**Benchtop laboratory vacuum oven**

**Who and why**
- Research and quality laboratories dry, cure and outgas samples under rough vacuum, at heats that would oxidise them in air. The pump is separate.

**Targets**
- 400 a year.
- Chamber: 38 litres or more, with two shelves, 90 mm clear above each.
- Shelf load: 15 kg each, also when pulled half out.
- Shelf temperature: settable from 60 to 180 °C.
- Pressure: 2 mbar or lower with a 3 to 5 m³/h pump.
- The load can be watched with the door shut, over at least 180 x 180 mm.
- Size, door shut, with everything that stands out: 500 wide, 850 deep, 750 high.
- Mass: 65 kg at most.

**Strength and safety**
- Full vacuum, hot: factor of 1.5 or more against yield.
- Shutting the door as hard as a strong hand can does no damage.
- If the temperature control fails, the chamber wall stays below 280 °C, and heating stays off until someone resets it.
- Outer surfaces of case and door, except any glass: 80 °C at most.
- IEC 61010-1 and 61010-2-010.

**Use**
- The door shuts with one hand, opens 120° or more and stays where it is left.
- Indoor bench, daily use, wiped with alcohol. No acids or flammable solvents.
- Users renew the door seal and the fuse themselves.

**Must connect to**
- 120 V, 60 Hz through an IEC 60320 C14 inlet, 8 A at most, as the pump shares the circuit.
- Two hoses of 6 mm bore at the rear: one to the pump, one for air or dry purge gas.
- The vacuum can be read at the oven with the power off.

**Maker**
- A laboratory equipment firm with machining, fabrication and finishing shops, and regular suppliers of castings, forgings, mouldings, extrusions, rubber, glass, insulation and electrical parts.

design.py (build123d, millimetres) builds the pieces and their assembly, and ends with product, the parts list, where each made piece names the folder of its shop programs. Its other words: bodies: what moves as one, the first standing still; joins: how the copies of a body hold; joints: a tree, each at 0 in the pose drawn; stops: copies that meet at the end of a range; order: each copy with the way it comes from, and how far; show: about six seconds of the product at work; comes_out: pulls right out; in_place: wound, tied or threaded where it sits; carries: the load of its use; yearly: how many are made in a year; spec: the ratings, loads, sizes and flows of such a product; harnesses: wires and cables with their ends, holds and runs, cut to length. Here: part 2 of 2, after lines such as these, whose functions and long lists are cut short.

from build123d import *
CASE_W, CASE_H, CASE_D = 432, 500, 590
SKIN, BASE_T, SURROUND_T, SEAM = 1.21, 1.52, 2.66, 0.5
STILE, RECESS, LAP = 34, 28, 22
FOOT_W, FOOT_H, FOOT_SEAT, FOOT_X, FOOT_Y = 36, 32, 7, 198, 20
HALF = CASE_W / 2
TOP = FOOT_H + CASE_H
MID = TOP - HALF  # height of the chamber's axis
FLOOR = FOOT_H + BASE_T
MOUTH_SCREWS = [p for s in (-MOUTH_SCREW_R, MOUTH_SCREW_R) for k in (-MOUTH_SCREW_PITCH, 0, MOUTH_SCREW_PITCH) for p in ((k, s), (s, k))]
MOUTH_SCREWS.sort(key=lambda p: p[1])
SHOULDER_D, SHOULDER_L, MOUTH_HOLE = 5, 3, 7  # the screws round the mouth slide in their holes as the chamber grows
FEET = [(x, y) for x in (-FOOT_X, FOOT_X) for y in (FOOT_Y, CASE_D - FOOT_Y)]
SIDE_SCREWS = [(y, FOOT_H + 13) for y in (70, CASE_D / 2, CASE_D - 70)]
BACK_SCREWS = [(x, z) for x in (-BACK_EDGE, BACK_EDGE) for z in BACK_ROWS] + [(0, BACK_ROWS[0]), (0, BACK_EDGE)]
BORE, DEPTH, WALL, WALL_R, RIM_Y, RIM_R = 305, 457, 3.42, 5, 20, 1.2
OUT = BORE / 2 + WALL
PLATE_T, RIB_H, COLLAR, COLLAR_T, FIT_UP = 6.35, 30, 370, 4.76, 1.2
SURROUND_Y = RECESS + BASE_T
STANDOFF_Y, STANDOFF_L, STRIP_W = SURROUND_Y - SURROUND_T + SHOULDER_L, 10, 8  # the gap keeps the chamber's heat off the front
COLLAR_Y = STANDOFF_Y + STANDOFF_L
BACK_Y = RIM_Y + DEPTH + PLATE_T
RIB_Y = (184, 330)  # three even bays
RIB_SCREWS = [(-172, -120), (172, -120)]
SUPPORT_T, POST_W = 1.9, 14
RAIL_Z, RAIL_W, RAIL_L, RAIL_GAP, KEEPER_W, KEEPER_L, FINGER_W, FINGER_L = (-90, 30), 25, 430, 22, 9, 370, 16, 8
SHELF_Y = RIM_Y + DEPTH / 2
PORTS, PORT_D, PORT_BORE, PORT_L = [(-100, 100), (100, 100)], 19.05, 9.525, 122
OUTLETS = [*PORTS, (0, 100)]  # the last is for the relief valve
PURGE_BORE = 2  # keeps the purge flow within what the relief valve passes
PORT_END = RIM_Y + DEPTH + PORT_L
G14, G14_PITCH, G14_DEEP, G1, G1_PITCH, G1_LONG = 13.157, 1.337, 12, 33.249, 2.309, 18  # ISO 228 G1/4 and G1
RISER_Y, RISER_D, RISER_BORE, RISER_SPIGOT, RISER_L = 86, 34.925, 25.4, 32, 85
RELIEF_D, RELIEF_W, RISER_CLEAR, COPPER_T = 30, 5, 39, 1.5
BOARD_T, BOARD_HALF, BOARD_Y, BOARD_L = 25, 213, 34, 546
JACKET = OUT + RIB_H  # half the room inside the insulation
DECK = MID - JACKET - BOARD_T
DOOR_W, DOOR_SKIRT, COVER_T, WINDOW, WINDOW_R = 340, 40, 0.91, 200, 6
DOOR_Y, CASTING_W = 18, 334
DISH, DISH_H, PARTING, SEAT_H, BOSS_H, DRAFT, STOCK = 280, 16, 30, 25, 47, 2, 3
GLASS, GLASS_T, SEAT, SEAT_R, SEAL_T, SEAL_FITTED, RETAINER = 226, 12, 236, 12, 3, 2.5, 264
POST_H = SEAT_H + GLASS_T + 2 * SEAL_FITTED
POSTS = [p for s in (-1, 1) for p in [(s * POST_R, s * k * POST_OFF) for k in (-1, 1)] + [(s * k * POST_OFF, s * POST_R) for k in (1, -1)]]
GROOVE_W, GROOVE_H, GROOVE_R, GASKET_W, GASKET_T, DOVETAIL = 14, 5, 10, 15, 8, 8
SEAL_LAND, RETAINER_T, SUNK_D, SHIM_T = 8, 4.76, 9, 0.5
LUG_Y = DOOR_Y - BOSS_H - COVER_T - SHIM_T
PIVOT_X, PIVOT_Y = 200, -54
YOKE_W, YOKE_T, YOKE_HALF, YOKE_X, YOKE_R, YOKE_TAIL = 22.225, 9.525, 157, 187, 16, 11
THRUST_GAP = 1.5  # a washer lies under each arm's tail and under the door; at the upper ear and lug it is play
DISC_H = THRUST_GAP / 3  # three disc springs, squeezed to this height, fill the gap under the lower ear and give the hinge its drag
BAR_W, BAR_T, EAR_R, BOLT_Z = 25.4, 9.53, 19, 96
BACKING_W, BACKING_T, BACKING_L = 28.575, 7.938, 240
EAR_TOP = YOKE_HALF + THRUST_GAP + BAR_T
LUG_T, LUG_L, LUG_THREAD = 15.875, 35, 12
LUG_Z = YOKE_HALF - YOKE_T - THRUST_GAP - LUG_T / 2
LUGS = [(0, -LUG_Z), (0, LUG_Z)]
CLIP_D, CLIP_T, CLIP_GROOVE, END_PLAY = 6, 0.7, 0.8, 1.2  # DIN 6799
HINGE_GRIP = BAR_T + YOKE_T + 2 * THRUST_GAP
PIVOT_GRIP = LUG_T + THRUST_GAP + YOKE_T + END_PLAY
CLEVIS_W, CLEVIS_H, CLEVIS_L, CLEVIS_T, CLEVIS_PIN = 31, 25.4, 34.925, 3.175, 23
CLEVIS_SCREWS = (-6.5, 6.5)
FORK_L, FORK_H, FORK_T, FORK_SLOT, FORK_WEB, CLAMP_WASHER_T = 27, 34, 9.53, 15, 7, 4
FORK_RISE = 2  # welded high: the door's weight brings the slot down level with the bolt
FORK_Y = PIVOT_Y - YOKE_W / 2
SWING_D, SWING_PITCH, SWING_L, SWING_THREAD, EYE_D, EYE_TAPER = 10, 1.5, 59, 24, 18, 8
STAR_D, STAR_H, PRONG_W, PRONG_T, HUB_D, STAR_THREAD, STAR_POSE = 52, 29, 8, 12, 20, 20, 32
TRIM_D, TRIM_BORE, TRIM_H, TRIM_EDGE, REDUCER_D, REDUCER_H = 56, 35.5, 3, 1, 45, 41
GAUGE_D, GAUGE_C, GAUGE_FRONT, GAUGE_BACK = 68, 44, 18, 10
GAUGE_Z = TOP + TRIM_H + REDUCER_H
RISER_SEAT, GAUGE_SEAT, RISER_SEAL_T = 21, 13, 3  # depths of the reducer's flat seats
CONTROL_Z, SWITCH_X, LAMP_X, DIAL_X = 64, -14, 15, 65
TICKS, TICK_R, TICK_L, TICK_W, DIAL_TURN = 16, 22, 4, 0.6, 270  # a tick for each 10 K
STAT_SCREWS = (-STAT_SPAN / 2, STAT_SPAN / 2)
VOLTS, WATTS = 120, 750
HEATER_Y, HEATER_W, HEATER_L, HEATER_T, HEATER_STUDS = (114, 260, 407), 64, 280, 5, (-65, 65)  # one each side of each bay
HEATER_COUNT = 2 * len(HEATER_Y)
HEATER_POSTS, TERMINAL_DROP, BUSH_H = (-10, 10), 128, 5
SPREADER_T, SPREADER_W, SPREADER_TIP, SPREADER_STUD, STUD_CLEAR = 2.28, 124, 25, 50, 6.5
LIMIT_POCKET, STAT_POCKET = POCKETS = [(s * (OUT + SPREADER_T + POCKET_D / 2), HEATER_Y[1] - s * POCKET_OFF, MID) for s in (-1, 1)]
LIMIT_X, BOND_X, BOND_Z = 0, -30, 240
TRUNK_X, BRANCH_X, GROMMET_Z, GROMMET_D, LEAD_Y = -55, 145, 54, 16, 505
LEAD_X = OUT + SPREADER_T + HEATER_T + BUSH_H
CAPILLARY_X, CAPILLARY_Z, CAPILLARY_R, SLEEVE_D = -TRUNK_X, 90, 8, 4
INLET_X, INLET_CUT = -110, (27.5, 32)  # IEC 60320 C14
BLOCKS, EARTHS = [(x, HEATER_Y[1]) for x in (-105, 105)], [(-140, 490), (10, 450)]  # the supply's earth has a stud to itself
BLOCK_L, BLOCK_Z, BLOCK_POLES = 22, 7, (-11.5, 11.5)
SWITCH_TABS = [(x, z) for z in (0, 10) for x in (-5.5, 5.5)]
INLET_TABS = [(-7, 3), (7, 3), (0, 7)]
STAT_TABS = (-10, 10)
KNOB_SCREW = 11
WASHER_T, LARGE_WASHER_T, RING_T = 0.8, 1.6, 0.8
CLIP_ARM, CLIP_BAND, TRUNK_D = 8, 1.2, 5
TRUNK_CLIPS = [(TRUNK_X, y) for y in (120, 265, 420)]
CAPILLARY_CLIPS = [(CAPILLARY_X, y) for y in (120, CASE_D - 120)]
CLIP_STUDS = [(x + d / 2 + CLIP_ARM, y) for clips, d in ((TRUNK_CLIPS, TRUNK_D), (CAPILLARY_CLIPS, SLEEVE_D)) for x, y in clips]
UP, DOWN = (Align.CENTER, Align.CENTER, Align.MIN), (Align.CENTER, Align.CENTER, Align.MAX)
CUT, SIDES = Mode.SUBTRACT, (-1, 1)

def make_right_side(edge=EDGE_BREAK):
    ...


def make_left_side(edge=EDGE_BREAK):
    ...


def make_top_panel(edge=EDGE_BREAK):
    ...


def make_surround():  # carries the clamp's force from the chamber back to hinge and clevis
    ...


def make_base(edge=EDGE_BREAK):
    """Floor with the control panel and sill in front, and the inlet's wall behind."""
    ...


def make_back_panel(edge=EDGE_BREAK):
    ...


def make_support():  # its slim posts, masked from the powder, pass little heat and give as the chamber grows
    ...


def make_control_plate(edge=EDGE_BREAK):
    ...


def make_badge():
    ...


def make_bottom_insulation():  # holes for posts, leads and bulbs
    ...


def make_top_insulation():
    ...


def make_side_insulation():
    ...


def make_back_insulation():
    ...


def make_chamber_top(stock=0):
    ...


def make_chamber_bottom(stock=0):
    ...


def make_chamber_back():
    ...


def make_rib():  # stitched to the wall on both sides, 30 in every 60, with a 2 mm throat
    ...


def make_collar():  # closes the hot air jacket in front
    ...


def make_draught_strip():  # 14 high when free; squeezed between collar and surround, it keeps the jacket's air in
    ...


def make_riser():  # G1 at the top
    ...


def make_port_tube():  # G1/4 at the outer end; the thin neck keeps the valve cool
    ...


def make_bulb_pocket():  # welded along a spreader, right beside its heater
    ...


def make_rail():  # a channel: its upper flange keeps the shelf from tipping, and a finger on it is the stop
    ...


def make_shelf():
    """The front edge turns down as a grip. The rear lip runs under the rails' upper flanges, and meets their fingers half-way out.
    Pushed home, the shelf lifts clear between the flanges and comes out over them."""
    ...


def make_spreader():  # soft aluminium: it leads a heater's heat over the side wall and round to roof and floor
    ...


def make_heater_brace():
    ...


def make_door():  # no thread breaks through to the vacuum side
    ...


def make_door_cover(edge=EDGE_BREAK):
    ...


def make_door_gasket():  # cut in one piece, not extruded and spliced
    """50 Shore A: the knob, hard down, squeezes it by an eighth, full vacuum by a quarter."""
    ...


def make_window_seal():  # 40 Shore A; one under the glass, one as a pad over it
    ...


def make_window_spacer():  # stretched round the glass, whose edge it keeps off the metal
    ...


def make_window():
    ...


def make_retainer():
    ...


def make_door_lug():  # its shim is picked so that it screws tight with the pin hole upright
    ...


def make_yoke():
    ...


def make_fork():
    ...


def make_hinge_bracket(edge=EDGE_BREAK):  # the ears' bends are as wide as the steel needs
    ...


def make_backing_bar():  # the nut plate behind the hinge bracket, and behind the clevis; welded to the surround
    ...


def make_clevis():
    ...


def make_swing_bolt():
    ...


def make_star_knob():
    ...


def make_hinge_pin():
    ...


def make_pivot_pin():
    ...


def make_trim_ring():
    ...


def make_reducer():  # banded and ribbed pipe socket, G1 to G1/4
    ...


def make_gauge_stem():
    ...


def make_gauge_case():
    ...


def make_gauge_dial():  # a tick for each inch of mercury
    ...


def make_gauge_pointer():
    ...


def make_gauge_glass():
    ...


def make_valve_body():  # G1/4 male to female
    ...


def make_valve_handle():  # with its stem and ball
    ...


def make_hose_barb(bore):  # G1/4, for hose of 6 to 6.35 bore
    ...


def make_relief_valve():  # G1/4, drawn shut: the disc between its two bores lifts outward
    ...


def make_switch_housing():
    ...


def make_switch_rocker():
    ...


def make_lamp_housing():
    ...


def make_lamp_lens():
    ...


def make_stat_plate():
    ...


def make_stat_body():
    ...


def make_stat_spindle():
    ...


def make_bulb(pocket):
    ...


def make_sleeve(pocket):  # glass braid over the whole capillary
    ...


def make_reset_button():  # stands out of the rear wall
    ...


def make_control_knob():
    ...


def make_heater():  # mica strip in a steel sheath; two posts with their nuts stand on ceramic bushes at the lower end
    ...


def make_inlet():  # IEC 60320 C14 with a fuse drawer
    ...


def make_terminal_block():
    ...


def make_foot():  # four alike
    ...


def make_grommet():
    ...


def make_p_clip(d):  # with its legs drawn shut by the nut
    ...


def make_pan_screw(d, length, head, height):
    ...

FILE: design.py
def make_shoulder_screw():  # tight on its shoulder, it leaves the sheet under its head free
    with BuildPart() as screw:
        add(make_pan_screw(4, SHOULDER_L + 6, 11, 3))
        Cylinder(SHOULDER_D / 2, SHOULDER_L, align=DOWN)
    return screw.part


def make_cap_screw():
    with BuildPart() as screw:
        Cylinder(4.25, 5, align=UP)
        Cylinder(2.5, 12, align=DOWN)
        with BuildSketch(Plane.XY.offset(5)):
            RegularPolygon(2, 6, major_radius=False)
        extrude(amount=-2.5, mode=CUT)
    return screw.part


def make_sunk_screw():
    with BuildPart() as screw:
        Cone(2, 4.48, 2.48, align=DOWN)
        Cylinder(2, 12, align=DOWN)
        with BuildSketch():
            RegularPolygon(1.25, 6, major_radius=False)
        extrude(amount=-1.5, mode=CUT)
    return screw.part


def make_standoff():
    with BuildPart() as standoff:
        with BuildSketch():
            RegularPolygon(3.5, 6, major_radius=False)
        extrude(amount=-STANDOFF_L)
        Cylinder(2, STANDOFF_L + 8, align=DOWN)
        Hole(2, 7)
    return standoff.part


def make_hex_bolt():
    with BuildPart() as bolt:
        with BuildSketch():
            RegularPolygon(6.5, 6, major_radius=False)
        extrude(amount=5.3)
        Cone(13, 6.4, 5.3, align=UP, mode=Mode.INTERSECT)
        Cylinder(4, 25, align=DOWN)
    return bolt.part


def make_nut():
    with BuildPart() as nut:
        with BuildSketch():
            RegularPolygon(3.5, 6, major_radius=False)
            Circle(2, mode=CUT)
        extrude(amount=3.2)
    return nut.part


def make_washer(bore, outside, t):
    with BuildPart() as washer:
        Cylinder(outside / 2, t, align=UP)
        Hole(bore / 2)
    return washer.part


def make_stud(d, length, align=UP):
    with BuildPart() as stud:
        Cylinder(d / 2, length, align=align)
    return stud.part


def make_weld_stud(d, length):
    with BuildPart() as stud:
        Cylinder(d / 2, length, align=UP)
        Cylinder(d / 2 + 0.75, WASHER_T, align=UP)
    return stud.part


def make_clinch_nut():
    with BuildPart() as nut:
        Cylinder(5.5, 4, align=UP)
        Cylinder(8.7 / 2, 0.9, align=DOWN)
        Hole(3)
    return nut.part


def make_e_clip():
    with BuildPart() as clip:
        with BuildSketch():
            Circle(CLIP_D)
            Circle(CLIP_D / 2, mode=CUT)
            Rectangle(CLIP_D, 5.2, align=(Align.MIN, Align.CENTER), mode=CUT)
        extrude(amount=CLIP_T)
    return clip.part


def front(x, y, z, turn=0):
    """A place whose z axis points to the front."""
    return Location((x, y, z), (90, 0, turn))


def rear(x, y, z):
    return Location((x, y, z), (-90, 0, 180))


def flank(s, x, y, z):
    """A place whose z axis points to the left (s = -1) or right (s = 1)."""
    return Location((s * x, y, z), (90, s * 90, 0))


def on_door(height, x=0, z=0):
    return front(x, DOOR_Y - height, MID + z)


HINGE_PINS = [Pos(-PIVOT_X, PIVOT_Y, MID + z) for z in (YOKE_T - YOKE_HALF, EAR_TOP)]
PIVOT_PINS = [Pos(0, PIVOT_Y, MID + z) for z in (LUG_T / 2 - LUG_Z, YOKE_HALF)] + [Pos(PIVOT_X, -CLEVIS_PIN, MID + CLEVIS_H / 2)]
E_CLIPS = [p * Pos(0, 0, -grip - CLIP_T) for pins, grip in ((HINGE_PINS, HINGE_GRIP), (PIVOT_PINS, PIVOT_GRIP)) for p in pins]
THRUSTS = [(-PIVOT_X, -YOKE_HALF - THRUST_GAP), (0, YOKE_T - YOKE_HALF), (-PIVOT_X, YOKE_HALF - YOKE_T - THRUST_GAP)]
# Toothed washers on masked spots earth the housing and the back panel.
CASE_SEATS = [flank(s, HALF, y, z) for s in SIDES for y, z in SIDE_SCREWS] + [rear(x, CASE_D + SKIN, MID + z) for x, z in BACK_SCREWS]
MOUTH_SEATS = [front(x, SURROUND_Y - SURROUND_T, MID + z) for x, z in MOUTH_SCREWS]
SPREADERS = [flank(s, OUT, y, MID) for s in SIDES for y in HEATER_Y]
HEATERS = [p * Pos(0, 0, SPREADER_T) for p in SPREADERS]
WALL_STUDS = [p * Pos(0, z) for p in SPREADERS for z in HEATER_STUDS]
FLANGE_STUDS = [Location((s * SPREADER_STUD, y, MID + up * OUT), (90 - 90 * up, 0, 0)) for up in SIDES for s in SIDES for y in HEATER_Y]
BOND_STUD = rear(BOND_X, BACK_Y, BOND_Z)
WASHERS = [p * Pos(0, 0, SPREADER_T + HEATER_T + BASE_T) for p in WALL_STUDS]
WASHERS += [Pos(x, y, FLOOR + 5) for x, y in BLOCKS] + [Pos(x, y, FLOOR + 2 * CLIP_BAND) for x, y in CLIP_STUDS]
EARTH_SEATS = [BOND_STUD * Pos(0, 0, WASHER_T)] + [Pos(x, y, FLOOR) for x, y in EARTHS]
SUPPORT_Y = (RIB_Y[0] - SUPPORT_T / 2, RIB_Y[1] + PLATE_T + SUPPORT_T / 2)
GROMMETS = [(x, y) for x in (TRUNK_X, -BRANCH_X, BRANCH_X, CAPILLARY_X) for y in SUPPORT_Y]
VALVES = [Location((x, PORT_END + COPPER_T + 12, MID + z), (0, 0, 90)) for x, z in PORTS]
BARB_Y = PORT_END + 2 * COPPER_T + 33
BARBS = [rear(x, BARB_Y, MID + z) for x, z in PORTS]
RELIEF = rear(OUTLETS[2][0], PORT_END, MID + OUTLETS[2][1])
LIMIT = rear(LIMIT_X, CASE_D - BASE_T, CONTROL_Z) * Rot(0, 0, 90)
GAUGE = front(0, RISER_Y - GAUGE_FRONT, GAUGE_Z + GAUGE_C)
KNOB = front(DIAL_X, -4.5, CONTROL_Z, DIAL_TURN / 2)

if __name__ == "__main__":
    assembly = Compound(children=[
        Pos(0, 0, FOOT_H) * make_base(),  # Base-1
        *[p * make_support() for p in (Pos(0, RIB_Y[0], FLOOR), Location((0, RIB_Y[1] + PLATE_T, FLOOR), (0, 0, 180)))],  # Support
        *[Pos(x, y) * make_foot() for x, y in FEET],  # Foot
        *[Pos(x, y, FLOOR) * make_clinch_nut() for x, y in FEET],  # Clinch nut
        *[Location((x, y, FOOT_H - FOOT_SEAT), (180, 0, 0)) * make_pan_screw(6, 16, 12, 4.6) for x, y in FEET],  # Foot screw
        *[Pos(x, y, FOOT_H) * make_stud(4, 12) for x, y in (*EARTHS, *BLOCKS, *CLIP_STUDS)],  # Clinch stud
        Pos(0, 0, MID) * make_left_side(),  # Left side-1
        Pos(0, 0, MID) * make_right_side(),  # Right side-1
        Pos(0, 0, MID) * make_top_panel(),  # Top panel-1
        Pos(0, 0, MID) * make_surround(),  # Surround-1
        rear(0, CASE_D, MID) * make_back_panel(),  # Back panel-1
        *[p * Pos(0, 0, WASHER_T) * make_pan_screw(4.2, 9.5, 8, 3.1) for p in CASE_SEATS],  # Case screw
        *[p * make_shoulder_screw() for p in MOUTH_SEATS],  # Surround screw
        *[front(x, RECESS, MID + z) * make_washer(5.3, 10, 1) for x, z in MOUTH_SCREWS[:3]],  # Sill washer
        front(0, 0, TOP - STILE / 2) * make_badge(),  # Badge-1
        Pos(0, BOARD_Y + BOARD_L / 2, DECK) * make_bottom_insulation(),  # Bottom insulation-1
        Pos(0, BOARD_Y + BOARD_L / 2, MID + JACKET) * make_top_insulation(),  # Top insulation-1
        *[Location((s * BOARD_HALF, BOARD_Y + BOARD_L / 2, MID), (0, -90 * s, 0)) * make_side_insulation() for s in SIDES],  # Side insulation
        *[rear(0, BOARD_Y + BOARD_L - k * BOARD_T, MID) * make_back_insulation() for k in (2, 1)],  # Back insulation

        Pos(0, RIM_Y, MID) * make_chamber_top(),  # Chamber top-1
        Location((0, RIM_Y, MID), (0, 180, 0)) * make_chamber_bottom(),  # Chamber bottom-1
        front(0, BACK_Y, MID) * make_chamber_back(),  # Chamber back-1
        *[front(0, y + PLATE_T, MID, turn) * make_rib() for turn in (0, 180) for y in RIB_Y],  # Rib
        rear(0, COLLAR_Y, MID) * make_collar(),  # Collar-1
        front(0, COLLAR_Y, MID) * make_draught_strip(),  # Draught strip-1
        *[front(x, STANDOFF_Y, MID + z) * make_standoff() for x, z in MOUTH_SCREWS],  # Standoff
        Pos(0, RISER_Y, MID + BORE / 2) * make_riser(),  # Riser-1
        *[rear(x, RIM_Y + DEPTH, MID + z) * make_port_tube() for x, z in OUTLETS],  # Port tube
        *[Location((s * BORE / 2, SHELF_Y, MID + z), (0, 0, 90 + 90 * s)) * make_rail() for z in RAIL_Z for s in SIDES],  # Rail
        *[Pos(0, SHELF_Y, MID + z) * make_shelf() for z in RAIL_Z],  # Shelf
        *[p * make_valve_body() for p in VALVES],  # Valve body
        *[p * make_valve_handle() for p in VALVES],  # Valve handle
        BARBS[0] * make_hose_barb(4),  # Hose barb-1
        BARBS[1] * make_hose_barb(PURGE_BORE),  # Purge barb-1
        *[rear(x, y, MID + z) * make_washer(14.2, 18, COPPER_T) for y in (PORT_END, BARB_Y - COPPER_T) for x, z in PORTS],  # Copper ring
        RELIEF * make_washer(14.2, 18, COPPER_T),  # Copper ring-5
        RELIEF * Pos(0, 0, COPPER_T) * make_relief_valve(),  # Relief valve-1
        Pos(0, RISER_Y, TOP) * make_trim_ring(),  # Trim ring-1
        Pos(0, RISER_Y, TOP + TRIM_H) * make_reducer(),  # Reducer-1
        Pos(0, RISER_Y, TOP + TRIM_H + RISER_SEAT - RISER_SEAL_T) * make_washer(22, 30, RISER_SEAL_T),  # Riser seal-1
        Pos(0, RISER_Y, GAUGE_Z - GAUGE_SEAT) * make_washer(5, 11, 2.5),  # Gauge seal-1
        Pos(0, RISER_Y, GAUGE_Z) * make_gauge_stem(),  # Gauge stem-1
        GAUGE * make_gauge_case(),  # Gauge case-1
        GAUGE * Pos(0, 0, -3) * make_gauge_dial(),  # Gauge dial-1
        GAUGE * Pos(0, 0, -3) * make_gauge_pointer(),  # Gauge pointer-1
        GAUGE * make_gauge_glass(),  # Gauge glass-1

        on_door(0) * make_door(),  # Door-1
        on_door(GROOVE_H - GASKET_T) * make_door_gasket(),  # Door gasket-1
        *[on_door(height) * make_window_seal() for height in (SEAT_H, POST_H - SEAL_T)],  # Window seal
        on_door(SEAT_H + SEAL_FITTED) * make_window(),  # Window-1
        on_door(SEAT_H + SEAL_T) * make_window_spacer(),  # Window spacer-1
        on_door(POST_H) * make_retainer(),  # Retainer-1
        *[on_door(POST_H + RETAINER_T, *p) * make_sunk_screw() for p in POSTS],  # Retainer screw
        on_door(BOSS_H + COVER_T) * make_door_cover(),  # Door cover-1
        *[on_door(BOSS_H + LUG_THREAD, *p) * make_stud(8, 25, DOWN) for p in LUGS],  # Lug stud
        *[rear(x, LUG_Y, MID + z) * make_washer(8, 14, SHIM_T) for x, z in LUGS],  # Shim
        *[rear(x, LUG_Y, MID + z) * make_door_lug() for x, z in LUGS],  # Door lug
        Pos(0, PIVOT_Y, MID) * make_yoke(),  # Yoke-1
        front(YOKE_X, FORK_Y + FORK_T, MID + FORK_RISE) * make_fork(),  # Fork-1
        Pos(-PIVOT_X, 0, MID) * make_hinge_bracket(),  # Hinge bracket-1
        *[front(s * PIVOT_X, SKIN + BACKING_T / 2, MID, 90 - 90 * s) * make_backing_bar() for s in SIDES],  # Backing bar
        *[front(-PIVOT_X, -BAR_T, MID + s * BOLT_Z) * make_washer(8.4, 16, 1.6) for s in SIDES],  # Washer M8
        PIVOT_PINS[2] * Pos(0, 0, -PIVOT_GRIP) * make_washer(8.4, 16, 1.6),  # Washer M8-3
        *[front(-PIVOT_X, -BAR_T - 1.6, MID + s * BOLT_Z) * make_hex_bolt() for s in SIDES],  # Hinge bolt
        *[p * make_hinge_pin() for p in HINGE_PINS],  # Hinge pin
        *[p * make_pivot_pin() for p in PIVOT_PINS],  # Pivot pin
        *[p * make_e_clip() for p in E_CLIPS],  # E-clip
        *[Pos(x, PIVOT_Y, MID + z) * make_washer(8.2, 16, THRUST_GAP) for x, z in THRUSTS],  # Thrust washer
        *[Pos(-PIVOT_X, PIVOT_Y, MID - EAR_TOP - k * DISC_H) * make_washer(8.2, 16, DISC_H) for k in (1, 2, 3)],  # Disc spring
        front(PIVOT_X, 0, MID) * make_clevis(),  # Clevis-1
        *[front(PIVOT_X + x, -CLEVIS_T, MID) * make_cap_screw() for x in CLEVIS_SCREWS],  # Cap screw
        *[front(x, RIB_Y[0] - SUPPORT_T, MID + z) * make_cap_screw() for x, z in RIB_SCREWS],  # Cap screw
        *[rear(x, RIB_Y[1] + PLATE_T + SUPPORT_T, MID + z) * make_cap_screw() for x, z in RIB_SCREWS],  # Cap screw
        front(PIVOT_X, -CLEVIS_PIN, MID) * make_swing_bolt(),  # Swing bolt-1
        front(PIVOT_X, FORK_Y, MID) * make_washer(10.5, 25, CLAMP_WASHER_T),  # Clamp washer-1
        front(PIVOT_X, FORK_Y - CLAMP_WASHER_T, MID, STAR_POSE) * make_star_knob(),  # Star knob-1

        front(0, 0, CONTROL_Z) * make_control_plate(),  # Control plate-1
        front(SWITCH_X, 0, CONTROL_Z) * make_switch_housing(),  # Switch housing-1
        front(SWITCH_X, -1, CONTROL_Z) * make_switch_rocker(),  # Switch rocker-1
        front(LAMP_X, 0, CONTROL_Z) * make_lamp_housing(),  # Lamp housing-1
        front(LAMP_X, 5.5, CONTROL_Z) * make_lamp_lens(),  # Lamp lens-1
        front(DIAL_X, BASE_T, CONTROL_Z, 90) * make_stat_plate(),  # Thermostat plate-1
        front(DIAL_X, BASE_T, CONTROL_Z, 90) * make_stat_body(),  # Thermostat-1
        front(DIAL_X, BASE_T, CONTROL_Z, DIAL_TURN / 2 + 180) * make_stat_spindle(),  # Thermostat spindle-1
        Pos(0, 0, 0) * make_bulb(STAT_POCKET),  # Thermostat bulb-1
        Pos(0, 0, 0) * make_sleeve(STAT_POCKET),  # Thermostat sleeve-1
        LIMIT * make_stat_plate(),  # Limit plate-1
        LIMIT * make_stat_body(),  # Limit thermostat-1
        LIMIT * make_reset_button(),  # Reset button-1
        Pos(0, 0, 0) * make_bulb(LIMIT_POCKET),  # Limit bulb-1
        Pos(0, 0, 0) * make_sleeve(LIMIT_POCKET),  # Limit sleeve-1
        *[Pos(*p) * make_bulb_pocket() for p in POCKETS],  # Bulb pocket
        *[front(DIAL_X, 0, CONTROL_Z + z) * make_pan_screw(4, 6, 8, 3.1) for z in STAT_SCREWS],  # Thermostat screw
        *[rear(LIMIT_X, CASE_D, CONTROL_Z + z) * make_pan_screw(4, 6, 8, 3.1) for z in STAT_SCREWS],  # Thermostat screw
        KNOB * make_control_knob(),  # Control knob-1
        KNOB * front(0, -11.6, KNOB_SCREW) * make_stud(4, 10, DOWN),  # Set screw-1
        *[p * make_spreader() for p in SPREADERS],  # Spreader
        *[p * make_heater() for p in HEATERS],  # Heater
        *[p * Pos(0, 0, HEATER_T) * make_heater_brace() for p in HEATERS],  # Heater brace
        *[p * make_weld_stud(4, 16) for p in (*WALL_STUDS, *FLANGE_STUDS, BOND_STUD)],  # Weld stud
        *[p * Pos(0, 0, SPREADER_T) * make_washer(4.3, 12, LARGE_WASHER_T) for p in FLANGE_STUDS],  # Large washer
        *[p * make_washer(4.3, 9, WASHER_T) for p in WASHERS],  # Washer M4
        *[p * make_washer(4.3, 8, WASHER_T) for p in EARTH_SEATS + CASE_SEATS],  # Toothed washer
        *[p * Pos(0, 0, WASHER_T) * make_nut() for p in WASHERS],  # Nut
        *[p * Pos(0, 0, SPREADER_T + LARGE_WASHER_T) * make_nut() for p in FLANGE_STUDS],  # Nut
        *[p * Pos(0, 0, WASHER_T + RING_T) * make_nut() for p in EARTH_SEATS],  # Earth nut
        rear(INLET_X, CASE_D, CONTROL_Z) * make_inlet(),  # Inlet-1
        *[Location((x, y, FLOOR), (0, 0, 90)) * make_terminal_block() for x, y in BLOCKS],  # Terminal block
        *[front(x, y - 1, GROMMET_Z) * make_grommet() for x, y in GROMMETS],  # Grommet
        *[Pos(x, y, FLOOR) * make_p_clip(TRUNK_D) for x, y in TRUNK_CLIPS],  # Trunk clip
        *[Pos(x, y, FLOOR) * make_p_clip(SLEEVE_D) for x, y in CAPILLARY_CLIPS],  # Capillary clip
    ])


X, Y, Z, LEFT, FRONT, BELOW = [1, 0, 0], [0, 1, 0], [0, 0, 1], [-1, 0, 0], [0, -1, 0], [0, 0, -1]
GREY, BLACK, TEAL, RED = "#9a9c8e paint", "#3e3f3e paint", "#2c6a66 paint", "#c8482c rubber"
SHEET, STEEL, STAINLESS, ALUMINIUM = "steel DC01", "mild steel S235", "stainless steel 304", "aluminium 5052-H32"
STRONG, FIBRE = "structural steel S355", "ceramic fibre board"
SWING_TURN, OPEN_TURN, SWIVEL, UNLATCHED = 128.5, 230, 4.3, {"clamp": 720, "swing": 90}
HEATER_SET = (("Heater", 3), ("Heater brace", 3), ("Washer M4", 6), ("Nut", 6))  # on each side wall
GAUGE_UNIT = "vacuum gauge 63, 68 over the bezel, 0 to 30 inHg, G1/4 below"
VALVE_UNIT = "mini ball valve G1/4, male to female, T handle, 15 bar"
SWITCH_UNIT = "snap-in mains rocker switch, bezel 25 x 32, 2-pole, 250 V 16 A"
LAMP_UNIT = "rectangular snap-in neon indicator lamp 32 x 25, red, 120 V 0.2 W"
# Both bulbs feel the hottest part of the wall, which is at 220 C when the shelves are at 200 C.
STAT_UNIT = "capillary thermostat 50-220 C, 16 A, bulb 4 x 125, sleeved tube 550"
LIMIT_UNIT = "capillary safety cut-out 245 C, hand reset, fail-safe, 16 A, bulb 4 x 125, sleeved tube 750"


def made(material, finish, *names, **more):
    return {name: {"folder": name.lower().replace(" ", "_"), "material": material, "finish": finish, **more} for name in names}


def unit(name, material, finish, grams, *threads, **more):
    return {"bought": name, "material": material, "finish": finish, "grams": grams, "threads": list(threads), **more}


def thread(male, d, pitch, start, end):
    return {"male": male, "d": d, "pitch": pitch, "from": start, "to": end}


def copies(name, last, first=1):
    return [f"{name}-{k}" for k in range(first, last + 1)]


def put(names, way, travel=40):
    return {"put": [names] if isinstance(names, str) else names, "from": way, "travel": travel}


def hinge(name, on, moves, at, axis, span, **more):
    return {"name": name, "type": "hinge", "on": on, "moves": moves, "at": at, "axis": axis, "range": span, **more}


def terminals(copy, by, out, points):
    middle = [sum(axis) / len(points) for axis in zip(*points)]
    return {"on": copy, "by": by, "at": middle, "out": out, "pins": {str(k + 1): p for k, p in enumerate(points)}}


def block_side(k, s):
    x, y = BLOCKS[k - 1]
    return terminals(f"Terminal block-{k}", "ferrule", [s, 0, 0], [[x + s * BLOCK_L / 2, y + pole, FLOOR + BLOCK_Z] for pole in BLOCK_POLES])


def stat_end(copy, x, wall, s):
    return terminals(copy, "spade 6.3", [s, 0, 0], [[x + s * 28, wall + s * (BASE_T + 21), CONTROL_Z + z] for z in STAT_TABS])


def earth_end(k, out):
    return {"on": f"Clinch stud-{k}", "by": "ring M4", "at": [*EARTHS[k - 1], FLOOR + WASHER_T], "out": out, "row": Z}


def wire(net, start, end, colour, amps=WATTS / VOLTS, kind="AWG16 PTFE"):
    return [net, start, end, f"{kind} {colour} 600 V", amps]


def heater_leads(name, k, s):
    """One side's three heaters in parallel, by nickel lugs on mica-glass wire for 450 C."""
    x, y = BLOCKS[k - 1]
    ends, runs = {"block": block_side(k, s)}, [["block", 25, "split"]]
    for n, (bay, wall, length) in enumerate(zip(HEATER_Y, (SUPPORT_Y[0], None, SUPPORT_Y[1]), (255, 145, 255)), 1):
        posts = [[s * LEAD_X, bay + post, MID - TERMINAL_DROP] for post in HEATER_POSTS]
        ends[f"h{n}"] = terminals(f"Heater-{3 * (k - 1) + n}", "ring M4", BELOW, posts) | {"row": [s, 0, 0]} | LATE
        runs.append(["split", length, *([[s * BRANCH_X, wall, GROMMET_Z]] if wall else []), [s * LEAD_X, bay, DECK], f"h{n}"])
    return {"name": name, "after": "Terminal block-1", "ends": ends, "runs": runs,
            "holds": {"split": {"at": [x + s * 40, y, 44], "along": X}},
            "wires": [wire(net, f"block.{pole}", f"h{n}.{pole}", colour, WATTS / VOLTS / HEATER_COUNT, "AWG18 mica-glass nickel")
                      for n in (1, 2, 3) for pole, net, colour in ((1, "L3", "brown"), (2, "N1", "white"))]}


LATE = {"after": "Surround screw-1"}  # the hot ends go on once the chamber is in
# Inlet and fuse, switch, thermostat, cut-out, terminal blocks; the lamp lies across the heaters.
MAINS = {
    "name": "Mains", "after": "Terminal block-1",
    "ends": {
        "inlet": terminals("Inlet-1", "spade 6.3", FRONT, [[INLET_X - x, CASE_D - 32, CONTROL_Z + z] for x, z in INLET_TABS]),
        "switch": terminals("Switch housing-1", "spade 6.3", Y, [[SWITCH_X + x, 26, CONTROL_Z + z] for x, z in SWITCH_TABS]),
        "lamp": terminals("Lamp housing-1", "spade 6.3", Y, [[LAMP_X + x, 26, CONTROL_Z + z] for x, z in SWITCH_TABS[:2]]),
        "stat": stat_end("Thermostat-1", DIAL_X, 0, 1),
        "limit": stat_end("Limit thermostat-1", LIMIT_X, CASE_D, -1),
        "left": block_side(1, 1),
        "right": block_side(2, -1),
        "earth": earth_end(1, X),
    },
    "holds": {
        **{f"c{k}": {"by": f"Trunk clip-{k}", "at": [x, y, FLOOR + CLIP_BAND + TRUNK_D / 2], "along": Y} for k, (x, y) in enumerate(TRUNK_CLIPS, 1)},
        "panel": {"at": [-25, 85, 50], "along": [-1, 1, 0]},
        "middle": {"at": [TRUNK_X, 205, 50], "along": Y},
        "rear": {"at": [TRUNK_X, 460, 42], "along": Y},
    },
    "runs": [
        ["switch", 60, "panel", 52, "c1", 92, [*GROMMETS[0], GROMMET_Z], "middle", 65, "c2",
         162, [*GROMMETS[1], GROMMET_Z], "c3", 42, "rear", 115, "inlet"],
        ["lamp", 70, "panel"], ["stat", 200, [115, 55, 64], [40, 68, 70], "panel"], ["middle", 75, "left"], ["middle", 165, "right"],
        ["rear", 85, "earth"], ["rear", 130, "limit"],
    ],
    "wires": [
        wire("L", "inlet.1", "switch.1", "black"), wire("N", "inlet.2", "switch.2", "white"),
        wire("L1", "switch.3", "stat.1", "black"), wire("L2", "stat.2", "limit.1", "red"),
        wire("L3", "limit.2", "left.1", "brown"), wire("N1", "switch.4", "left.2", "white"),
        wire("L3", "left.1", "right.1", "brown", WATTS / VOLTS / 2), wire("N1", "left.2", "right.2", "white", WATTS / VOLTS / 2),
        wire("L3", "right.1", "lamp.2", "brown", 0.002, "AWG18 PTFE"), wire("N1", "switch.4", "lamp.1", "white", 0.002, "AWG18 PTFE"),
        wire("PE", "inlet.3", "earth.1", "green-yellow", 0),
    ],
}
BOND = {
    "name": "Chamber earth", "after": "Terminal block-1",
    "ends": {"base": earth_end(2, Y),
             "chamber": {"on": "Weld stud-25", "by": "ring M4", "at": [BOND_X, BACK_Y + 2 * WASHER_T, BOND_Z], "out": BELOW, "row": Y} | LATE},
    "runs": [["base", 235, [BOND_X, LEAD_Y, DECK], "chamber"]],
    "wires": [wire("PE", "base.1", "chamber.1", "green-yellow", 0, "AWG16 mica-glass nickel")],
}
STAT_THREADS = [thread(False, 4, 0.7, [x, 0, 0], [x, 0, -1.5]) for x in STAT_SCREWS]

product = {
    "name": "Benchtop laboratory vacuum oven",
    "yearly": 400,
    "pieces": {
        **made(SHEET, GREY, "Base", "Support", "Left side", "Right side", "Top panel", "Surround", "Back panel", "Door cover"),
        **made(STAINLESS, "stainless steel", "Chamber top", "Chamber bottom", "Chamber back", "Rib", "Collar", "Riser",
               "Port tube", "Rail", "Heater brace", "Retainer"),
        **made("aluminium 1050-H14", "aluminium", "Spreader"),
        **made("aluminium 6063-T6", "aluminium", "Bulb pocket"),
        **made(FIBRE, "#e6dfc4 felt", "Bottom insulation", "Top insulation", "Side insulation", "Back insulation"),
        **made(STRONG, BLACK, "Yoke", "Fork", "Hinge bracket"),
        **made(STRONG, "zinc steel", "Clevis"),
        **made(STEEL, GREY, "Backing bar"),
        **made(STEEL, "zinc steel", "Door lug"),
        **made("steel C45", "zinc steel", "Hinge pin", "Pivot pin"),
        **made("steel C45", "zinc steel", "Swing bolt",
               threads=[thread(True, SWING_D, SWING_PITCH, [0, 0, SWING_L], [0, 0, SWING_L - SWING_THREAD])]),
        **made("cast iron", "blackened steel", "Star knob", threads=[thread(False, SWING_D, SWING_PITCH, [0, 0, 0], [0, 0, STAR_THREAD])]),
        **made("aluminium A356", "aluminium", "Door"),
        **made("aluminium 6061-T6", "aluminium", "Trim ring"),
        **made(ALUMINIUM, "aluminium", "Shelf"),
        **made(ALUMINIUM, TEAL, "Control plate", "Badge"),
        **made("silicone", RED, "Door gasket"),
        **made("silicone", "#55533f rubber", "Window seal", "Window spacer"),
        "Window": unit("toughened glass 226 x 226 x 12, edges ground", "glass", "#6a6750 glass", 1530),
        "Reducer": unit("reducing pipe socket G1 x G1/4, banded, flat seats", STAINLESS, "stainless steel", 150,
                        thread(False, G1, G1_PITCH, [0, 0, 0], [0, 0, RISER_SEAT]),
                        thread(False, G14, G14_PITCH, [0, 0, REDUCER_H], [0, 0, REDUCER_H - GAUGE_SEAT])),
        "Riser seal": unit("flat sealing washer for G1, 30 x 22 x 3, FKM", "rubber FKM", "black rubber", 1.8),
        "Gauge seal": unit("flat sealing washer for G1/4, 11 x 5 x 2.5, FKM", "rubber FKM", "black rubber", 0.4),
        "Copper ring": unit("flat sealing ring DIN 7603 14 x 18 x 1.5, copper, for M14", "copper, annealed", "copper", 1.28),
        "Draught strip": unit("silicone sponge strip 8 x 14, 1260 long, for 230 C", "silicone foam", "#55533f rubber", 45),
        "Gauge stem": unit(GAUGE_UNIT, "brass", "nickel", 38, thread(True, G14, G14_PITCH, [0, 0, 0], [0, 0, -11])),
        "Gauge case": unit(GAUGE_UNIT, STEEL, "black paint", 85),
        "Gauge dial": unit(GAUGE_UNIT, "aluminium", "white paint", 4),
        "Gauge pointer": unit(GAUGE_UNIT, "aluminium", "black paint", 0.4),
        "Gauge glass": unit(GAUGE_UNIT, "glass", "clear", 9),
        "Valve body": unit(VALVE_UNIT, "brass", "nickel", 62,
                           thread(True, G14, G14_PITCH, [-21, 0, 0], [-12, 0, 0]), thread(False, G14, G14_PITCH, [21, 0, 0], [12, 0, 0])),
        "Valve handle": unit(VALVE_UNIT, "aluminium", "black paint", 7),
        "Hose barb": unit("hose barb fitting G1/4, hose 6 mm, straight, brass", "brass", "brass", 23,
                          thread(True, G14, G14_PITCH, [0, 0, 0], [0, 0, -8])),
        "Purge barb": unit("hose barb fitting G1/4, hose 6 mm, straight, brass, with 2 mm bore", "brass", "brass", 26,
                           thread(True, G14, G14_PITCH, [0, 0, 0], [0, 0, -8])),
        "Relief valve": unit("relief valve G1/4, opens at 0.05 bar, 90 l/min at 0.1 bar, vacuum-tight, FKM seat", "brass", "brass", 45,
                             thread(True, G14, G14_PITCH, [0, 0, 0], [0, 0, -9])),
        "Switch housing": unit(SWITCH_UNIT, "pa66", "black plastic", 11),
        "Switch rocker": unit(SWITCH_UNIT, "pa66", "black plastic", 4),
        "Lamp housing": unit(LAMP_UNIT, "pa66", "black plastic", 9),
        "Lamp lens": unit(LAMP_UNIT, "PC", "#6e2620 plastic", 3),
        "Thermostat plate": unit(STAT_UNIT, "zinc steel", "zinc steel", 13, *STAT_THREADS),
        "Thermostat": unit(STAT_UNIT, "phenolic plastic", "white plastic", 52),
        "Thermostat spindle": unit(STAT_UNIT, "zinc steel", "zinc steel", 6),
        "Thermostat bulb": unit(STAT_UNIT, "copper", "copper", 13, flexible=True),  # only the soft capillary bends
        "Thermostat sleeve": unit(STAT_UNIT, "silicone-coated glass fabric", "white rubber", 4),
        "Limit plate": unit(LIMIT_UNIT, "zinc steel", "zinc steel", 13, *STAT_THREADS),
        "Limit thermostat": unit(LIMIT_UNIT, "phenolic plastic", "white plastic", 52),
        "Reset button": unit(LIMIT_UNIT, "pa66", "red plastic", 0.5),
        "Limit bulb": unit(LIMIT_UNIT, "copper", "copper", 15, flexible=True),  # only the soft capillary bends
        "Limit sleeve": unit(LIMIT_UNIT, "silicone-coated glass fabric", "white rubber", 5),
        "Control knob": unit("fluted control knob 28, skirt 36, for shaft 6, tapped M4", "bakelite", "black plastic", 14,
                             thread(False, 4, 0.7, [0, -14, KNOB_SCREW], [0, -3, KNOB_SCREW])),
        "Heater": unit("sheathed mica strip heater 64 x 280, 120 V 125 W, with terminal posts", STAINLESS, "stainless steel", 320),
        "Inlet": unit("IEC appliance inlet C14, 10 A, with fuse 5 x 20 of 8 A, snap-in, 1.5 mm panel", "pa6", "black plastic", 18),
        "Terminal block": unit("porcelain terminal block, 2 poles, 4 mm2, 450 V, 24 A", "porcelain", "white ceramic", 24),
        "Foot": unit("rubber foot 36 x 32 with steel washer, screw hole M6, 36 kg", "rubber", "black rubber", 32),
        "Grommet": unit("rubber grommet for a 16 mm hole, 16 x 12, 2 mm panel", "rubber", "black rubber", 1.4),
        "Trunk clip": unit("nylon P-clip 5 mm, 10 wide, M4, black", "pa6", "black plastic", 0.6, flexible=True),
        "Capillary clip": unit("nylon P-clip 4 mm, 10 wide, M4, black", "pa6", "black plastic", 0.5, flexible=True),
        "Weld stud": unit("weld stud M4 x 16, ISO 13918 PT, stainless A2", STAINLESS, "stainless steel", 1.4,
                          thread(True, 4, 0.7, [0, 0, 2], [0, 0, 16])),
        "Large washer": unit("heavy washer DIN 7349 4.3 x 12 x 1.6, stainless A2", STAINLESS, "stainless steel", 1.2),
        "Surround screw": unit("pan head shoulder screw 5 x 3, M4 x 6, cross recess, stainless A2", STAINLESS, "stainless steel", 3,
                               thread(True, 4, 0.7, [0, 0, -SHOULDER_L], [0, 0, -SHOULDER_L - 6])),
        "Clamp washer": unit("heavy washer DIN 7349 10.5 x 25 x 4", STEEL, "zinc steel", 12.7),
        "Standoff": unit("male-female hexagon standoff M4 x 10 + 8, 7 across flats, stainless A2", STAINLESS, "stainless steel", 3.4,
                         thread(False, 4, 0.7, [0, 0, 0], [0, 0, -7]), thread(True, 4, 0.7, [0, 0, -STANDOFF_L], [0, 0, -STANDOFF_L - 8])),
        "Shim": unit("shim ring 8 x 14 x 0.5, steel, DIN 988", SHEET, "steel", 0.4),  # 0.3 to 0.9 as picked
        "Thrust washer": unit("bronze thrust washer 8 x 16 x 1.5", "phosphor bronze", "bronze", 2),
        "Disc spring": unit("disc spring 16 x 8.2 x 0.4, 0.9 high when free, stainless", "stainless spring steel 301", "stainless steel", 0.5),
        "Toothed washer": unit("toothed lock washer DIN 6798 A 4.3", "stainless spring steel 301", "stainless steel", 0.2),
        "Clinch nut": {"bought": "CLINCH M6"},
        "Clinch stud": {"bought": "STUD M4x12"},
        "Foot screw": {"bought": "ISO7045 M6x16"},
        "Case screw": {"bought": "TAPPING 4.2x9.5"},
        "Retainer screw": {"bought": "ISO10642 M4x12", "finish": "stainless steel"},
        "Thermostat screw": {"bought": "ISO7045 M4x6"},
        "Cap screw": {"bought": "ISO4762 M5x12", "finish": "stainless steel"},
        "Set screw": {"bought": "ISO4026 M4x10"},
        "Hinge bolt": {"bought": "ISO4017 M8x25"},
        "Lug stud": {"bought": "ROD M8x25"},
        "Nut": {"bought": "ISO4032 M4", "finish": "stainless steel"},
        "Earth nut": {"bought": "ISO4032 M4", "finish": "stainless steel"},
        "Washer M4": {"bought": "ISO7089 M4", "finish": "stainless steel"},
        "Washer M8": {"bought": "ISO7089 M8"},
        "Sill washer": {"bought": "ISO7089 M5", "finish": "stainless steel"},
        "E-clip": {"bought": "DIN6799 6"},
    },
    "bodies": {  # pins, clips and thrust washers are free in both their neighbours
        "case": ["Base-1"],
        "yoke": ["Yoke-1", "Fork-1", *copies("Pivot pin", 2), *copies("E-clip", 4, 3), "Thrust washer-2"],
        "door": ["Door-1", "Door gasket-1", "Window-1", "Window spacer-1", "Retainer-1", "Door cover-1", *copies("Window seal", 2),
                 *copies("Retainer screw", 8), *copies("Lug stud", 2), *copies("Shim", 2), *copies("Door lug", 2)],
        "bolt": ["Swing bolt-1"],
        "star": ["Star knob-1", "Clamp washer-1"],  # the washer lies loose on the bolt
        "rocker": ["Switch rocker-1"],
        "dial": ["Thermostat spindle-1", "Control knob-1", "Set screw-1"],
        "button": ["Reset button-1"],
        "pointer": ["Gauge pointer-1"],
        "vacuum handle": ["Valve handle-1"],
        "vent handle": ["Valve handle-2"],
    },
    "joins": [
        *[[c, "Base-1", "weld"] for c in copies("Support", 2)],  # spot welds
        *[[c, "Top panel-1", "weld"] for c in ("Left side-1", "Right side-1")],  # spot welds on the laps, TIG at the mitres
        *[["Surround-1", c, "weld"] for c in ("Left side-1", "Right side-1", "Top panel-1", *copies("Backing bar", 2))],  # TIG from here on
        *[[c, "Chamber bottom-1", "weld"] for c in ("Chamber top-1", "Chamber back-1", "Collar-1", "Rib-1", "Rib-2", "Rail-1", "Rail-2")],
        *[[c, "Chamber top-1", "weld"] for c in ("Chamber back-1", "Collar-1", "Riser-1", "Rib-3", "Rib-4", "Rail-3", "Rail-4")],
        ["Rib-1", "Rib-3", "weld"], ["Rib-2", "Rib-4", "weld"], ["Fork-1", "Yoke-1", "weld"],
        *[[c, "Chamber back-1", "weld"] for c in copies("Port tube", 3)],
        ["Bulb pocket-1", "Spreader-2", "weld"], ["Bulb pocket-2", "Spreader-5", "weld"],
        ["Weld stud-25", "Chamber back-1", "weld"],  # stud welds
        *[[f"Chamber {half}-1", c, "weld"] for c, half in zip(copies("Weld stud", 24), 6 * ["bottom", "top"] + 6 * ["bottom"] + 6 * ["top"])],
        *[[c, "Base-1", "press"] for c in copies("Clinch nut", 4) + copies("Clinch stud", 9)],
        ["Door gasket-1", "Door-1", "press"], ["Window spacer-1", "Window-1", "press"],  # the spacer is stretched on
        # Only the lower mouth of a soft pocket is pinched, and pliers open it again
        ["Limit bulb-1", "Bulb pocket-1", "crimp"], ["Thermostat bulb-1", "Bulb pocket-2", "crimp"],
        *[[c, "Base-1", "snap"] for c in ("Switch housing-1", "Lamp housing-1", "Inlet-1")],
        ["Control plate-1", "Base-1", "glue"], ["Badge-1", "Top panel-1", "glue"],
        *[[f"Shelf-{(k + 1) // 2}", f"Rail-{k}", "rests"] for k in range(1, 5)],
        *[["Bottom insulation-1", c, "rests"] for c in ("Support-1", "Support-2", "Base-1")],
        *[[c, "Bottom insulation-1", "rests"] for c in copies("Side insulation", 2) + copies("Back insulation", 2)],
        *[["Top insulation-1", c, "rests"] for c in copies("Side insulation", 2)],
    ],
    "joints": [
        {"name": "clamp", "type": "screw", "on": "bolt", "moves": "star", "at": [PIVOT_X, FORK_Y, MID], "axis": FRONT,
         "pitch": SWING_PITCH, "range": [0, 3600], "comes_out": True},
        hinge("swing", "case", "bolt", [PIVOT_X, -CLEVIS_PIN, MID], Z, [0, SWING_TURN], after={"clamp": 720}, holds_by="hand"),
        hinge("open", "case", "yoke", [-PIVOT_X, PIVOT_Y, MID], BELOW, [0, OPEN_TURN], after=UNLATCHED, holds_by="hand"),
        hinge("swivel", "yoke", "door", [0, PIVOT_Y, MID], Z, [-SWIVEL, SWIVEL], after={**UNLATCHED, "open": 90}, holds_by="hand"),
        hinge("power", "case", "rocker", [SWITCH_X, -1, CONTROL_Z], LEFT, [0, 16]),
        hinge("set point", "case", "dial", [DIAL_X, 0, CONTROL_Z], Y, [0, DIAL_TURN]),
        {"name": "reset", "type": "slide", "on": "case", "moves": "button", "at": LIMIT.position, "axis": FRONT, "range": [0, 2]},
        hinge("reading", "case", "pointer", GAUGE.position, Y, [0, 270], holds_by="load"),
        hinge("vacuum valve", "case", "vacuum handle", VALVES[0].position, BELOW, [0, 90]),
        hinge("vent valve", "case", "vent handle", VALVES[1].position, BELOW, [0, 90]),
    ],
    "stops": [
        {"joint": "swing", "at": SWING_TURN, "between": ["Swing bolt-1", "Cap screw-2"]},
        {"joint": "open", "at": OPEN_TURN, "between": ["Yoke-1", "Hinge bracket-1"]},
        *[{"joint": "swivel", "at": s * SWIVEL, "between": ["Door cover-1", "Yoke-1"]} for s in SIDES],
    ],
    "order": [
        {"put": ["Base-1"]}, put(copies("Support", 2), Z), put(copies("Clinch nut", 4), Z), put(copies("Clinch stud", 9), BELOW),
        put(copies("Foot", 4), BELOW), put(copies("Foot screw", 4), BELOW),
        put([f"Grommet-{k}" for k in (1, 3, 5, 7)], FRONT, 15), put([f"Grommet-{k}" for k in (2, 4, 6, 8)], Y, 15),
        put("Control plate-1", FRONT), put(["Switch housing-1", "Switch rocker-1"], FRONT), put(["Lamp housing-1", "Lamp lens-1"], FRONT),
        {"put": ["Thermostat plate-1", "Thermostat-1", "Thermostat spindle-1"], "path": [[0, 60, 0], [0, 0, 200]]},
        put(copies("Thermostat screw", 2), FRONT), put("Control knob-1", FRONT), put("Set screw-1", [1, 0, 1]), put("Inlet-1", Y),
        {"put": ["Limit plate-1", "Limit thermostat-1", "Reset button-1"], "path": [[0, -60, 0], [0, 0, 200]]},
        put(copies("Thermostat screw", 4, 3), Y),
        put([*copies("Terminal block", 2), *copies("Toothed washer", 3, 2), *copies("Trunk clip", 3), *copies("Capillary clip", 2)], Z),
        # The bulbs stand up on their capillaries: the board goes over them, and they enter their pockets as the chamber comes down.
        *[{"put": [f"{name} bulb-1", f"{name} sleeve-1"], "in_place": "threaded"} for name in ("Thermostat", "Limit")],

        put(copies("Washer M4", 19, 13), Z), put([*copies("Nut", 19, 13), *copies("Earth nut", 3, 2)], Z),
        put("Bottom insulation-1", Z, 300),
        {"group": "left spreader", "steps": [{"put": ["Spreader-2"]}, put("Bulb pocket-1", LEFT)]},
        {"group": "right spreader", "steps": [{"put": ["Spreader-5"]}, put("Bulb pocket-2", X)]},
        {"group": "upper half", "steps": [{"put": ["Chamber top-1"]}, put(copies("Rail", 4, 3), BELOW), put("Riser-1", Z)]},
        {"group": "chamber", "steps": [
            {"put": ["Chamber bottom-1"]}, put(copies("Rail", 2), Z, 120), put("@upper half", Z), put("Chamber back-1", Y),
            put(copies("Rib", 2), BELOW, 200), put(copies("Rib", 4, 3), Z, 200), put("Collar-1", FRONT), put(copies("Port tube", 3), Y),
            put(copies("Weld stud", 6), LEFT), put(copies("Weld stud", 12, 7), X), put(copies("Weld stud", 18, 13), BELOW),
            put(copies("Weld stud", 24, 19), Z), put("Weld stud-25", Y), put(copies("Standoff", 12), FRONT), put("Draught strip-1", FRONT),
            put(["Spreader-1", "Spreader-3"], LEFT, 170), put("@left spreader", LEFT, 170),
            put(["Spreader-4", "Spreader-6"], X, 170), put("@right spreader", X, 170),
            *[put(copies(name, n), LEFT) for name, n in HEATER_SET], *[put(copies(name, 2 * n, n + 1), X) for name, n in HEATER_SET],
            put(copies("Large washer", 6), BELOW), put(copies("Nut", 25, 20), BELOW),
            put(copies("Large washer", 12, 7), Z), put(copies("Nut", 31, 26), Z), put("Toothed washer-1", Y)]},
        put("@chamber", Z, 260),
        *[{"put": [c], "path": [[0, 15 * way, 0], [80 * s, 0, 0]]}
          for c, (way, s) in zip(copies("Cap screw", 6, 3), [(way, s) for way in SIDES for s in SIDES])],
        put(copies("Sill washer", 3), FRONT), put(copies("Surround screw", 3), FRONT),
        put("Earth nut-1", Y),
        put("Back insulation-1", Y, 100), put("Back insulation-2", Y, 100), put("Side insulation-1", LEFT), put("Side insulation-2", X),
        put("Top insulation-1", Z, 80),
        {"group": "front frame", "steps": [{"put": ["Surround-1"]}, put(copies("Backing bar", 2), FRONT)]},
        {"group": "housing", "steps": [
            {"put": ["Top panel-1"]}, put("Left side-1", BELOW), put("Right side-1", BELOW), put("@front frame", BELOW, 500),
            put(["Hinge bracket-1", "Clevis-1", "Badge-1"], FRONT), put(copies("Washer M8", 2), FRONT),
            put(copies("Hinge bolt", 2), FRONT), put(copies("Cap screw", 2), FRONT)]},
        put("@housing", Z, 550), put(copies("Surround screw", 12, 4), FRONT),
        put(copies("Toothed washer", 6, 4), LEFT), put(copies("Case screw", 3), LEFT),
        put(copies("Toothed washer", 9, 7), X), put(copies("Case screw", 6, 4), X),
        put("Back panel-1", Y), put(copies("Toothed washer", 17, 10), Y), put(copies("Case screw", 14, 7), Y),
        put(copies("Copper ring", 2), Y), put(["Valve body-1", "Valve handle-1"], Y), put(["Valve body-2", "Valve handle-2"], Y),
        put(copies("Copper ring", 5, 3), Y), put(["Hose barb-1", "Purge barb-1"], Y), put("Relief valve-1", Y),
        put(["Trim ring-1", "Riser seal-1"], Z), put("Reducer-1", Z), put("Gauge seal-1", Z),
        put([f"Gauge {part}-1" for part in ("stem", "case", "dial", "pointer", "glass")], Z),
        {"put": copies("Shelf", 2), "path": [[0, 0, RAIL_GAP + 2 * BASE_T], [0, -500, 0]]},
        {"group": "glass", "steps": [{"put": ["Window-1"]}, put("Window spacer-1", Y)]},
        {"group": "door", "steps": [
            {"put": ["Door-1"]},
            *[put(c, FRONT, 60) for c in ("Window seal-1", "@glass", "Window seal-2", "Retainer-1", copies("Retainer screw", 8),
                                          copies("Lug stud", 2), "Door cover-1", copies("Shim", 2), copies("Door lug", 2))],
            put("Door gasket-1", Y)]},
        {"group": "hung door", "steps": [
            {"put": ["Yoke-1"]}, put("Fork-1", X), put("@door", Y), put("Thrust washer-2", FRONT),
            put(copies("Pivot pin", 2), Z), put(copies("E-clip", 4, 3), LEFT, 15)]},
        put("@hung door", FRONT, 120), put("Thrust washer-1", FRONT), put(copies("Hinge pin", 2), Z),
        put("Thrust washer-3", BELOW), *[put(c, BELOW) for c in copies("Disc spring", 3)], put(copies("E-clip", 2), LEFT, 15),
        put("Swing bolt-1", X), put("Pivot pin-3", Z), put("Washer M8-3", BELOW), put("E-clip-5", LEFT, 15),
        put("Clamp washer-1", FRONT), put("Star knob-1", FRONT),
    ],
    "show": [
        {"move": {"vent valve": 90, "reading": 260, "power": 16, "set point": 180}, "seconds": 1.2},
        {"light": True, "seconds": 0.8},
        {"move": {"vacuum valve": 90, "vent valve": 0, "reading": 0}, "seconds": 0.8},
        {"move": {"clamp": 720}, "seconds": 0.8},
        {"move": {"swing": 90}, "seconds": 0.6},
        {"move": {"open": 120}, "seconds": 1.8},
    ],
    "carries": [{"on": [c], "newtons": 50} for c in copies("Shelf", 2)],
    "harnesses": [MAINS, BOND, heater_leads("Left heaters", 1, -1), heater_leads("Right heaters", 2, 1)],
    "spec": {
        "volts": VOLTS, "watts": WATTS, "range_c": [50, 200], "mbar": 1, "grams": 73000,
        "hot": dict.fromkeys(copies("Heater", HEATER_COUNT), 280),
        "vacuum": ["Chamber top-1", "Chamber bottom-1", "Chamber back-1", "Door-1", "Window-1", "Riser-1", *copies("Port tube", 3),
                   "Reducer-1", "Riser seal-1", "Gauge seal-1", "Gauge stem-1", "Door gasket-1", "Window seal-1",
                   *copies("Copper ring", 2), *copies("Valve body", 2), "Copper ring-5", "Relief valve-1",
                   *copies("Rail", 4), *copies("Shelf", 2)],
        "mates": [["Riser-1", "G1"], ["Reducer-1", "G1/4"], ["Inlet-1", "IEC 60320 C14"],
                  *[[c, "G1/4"] for c in copies("Port tube", 3)], *[[c, "hose 6"] for c in ("Hose barb-1", "Purge barb-1")]],
        "flows": [{"of": "air", "bar": 1, "in": [x, BARB_Y + 24, MID + z], "out": [x, BACK_Y, MID + z], "bore": bore,
                   "open": {valve: 0}, "shut": {"vacuum valve": 90, "vent valve": 90}}
                  for valve, bore, (x, z) in zip(("vacuum valve", "vent valve"), (4, PURGE_BORE), PORTS)],
        "loads": [{"joint": "clamp", "newton_metres": 4}, {"in": "Chamber bottom-1", "bar": -1}],
    },
}
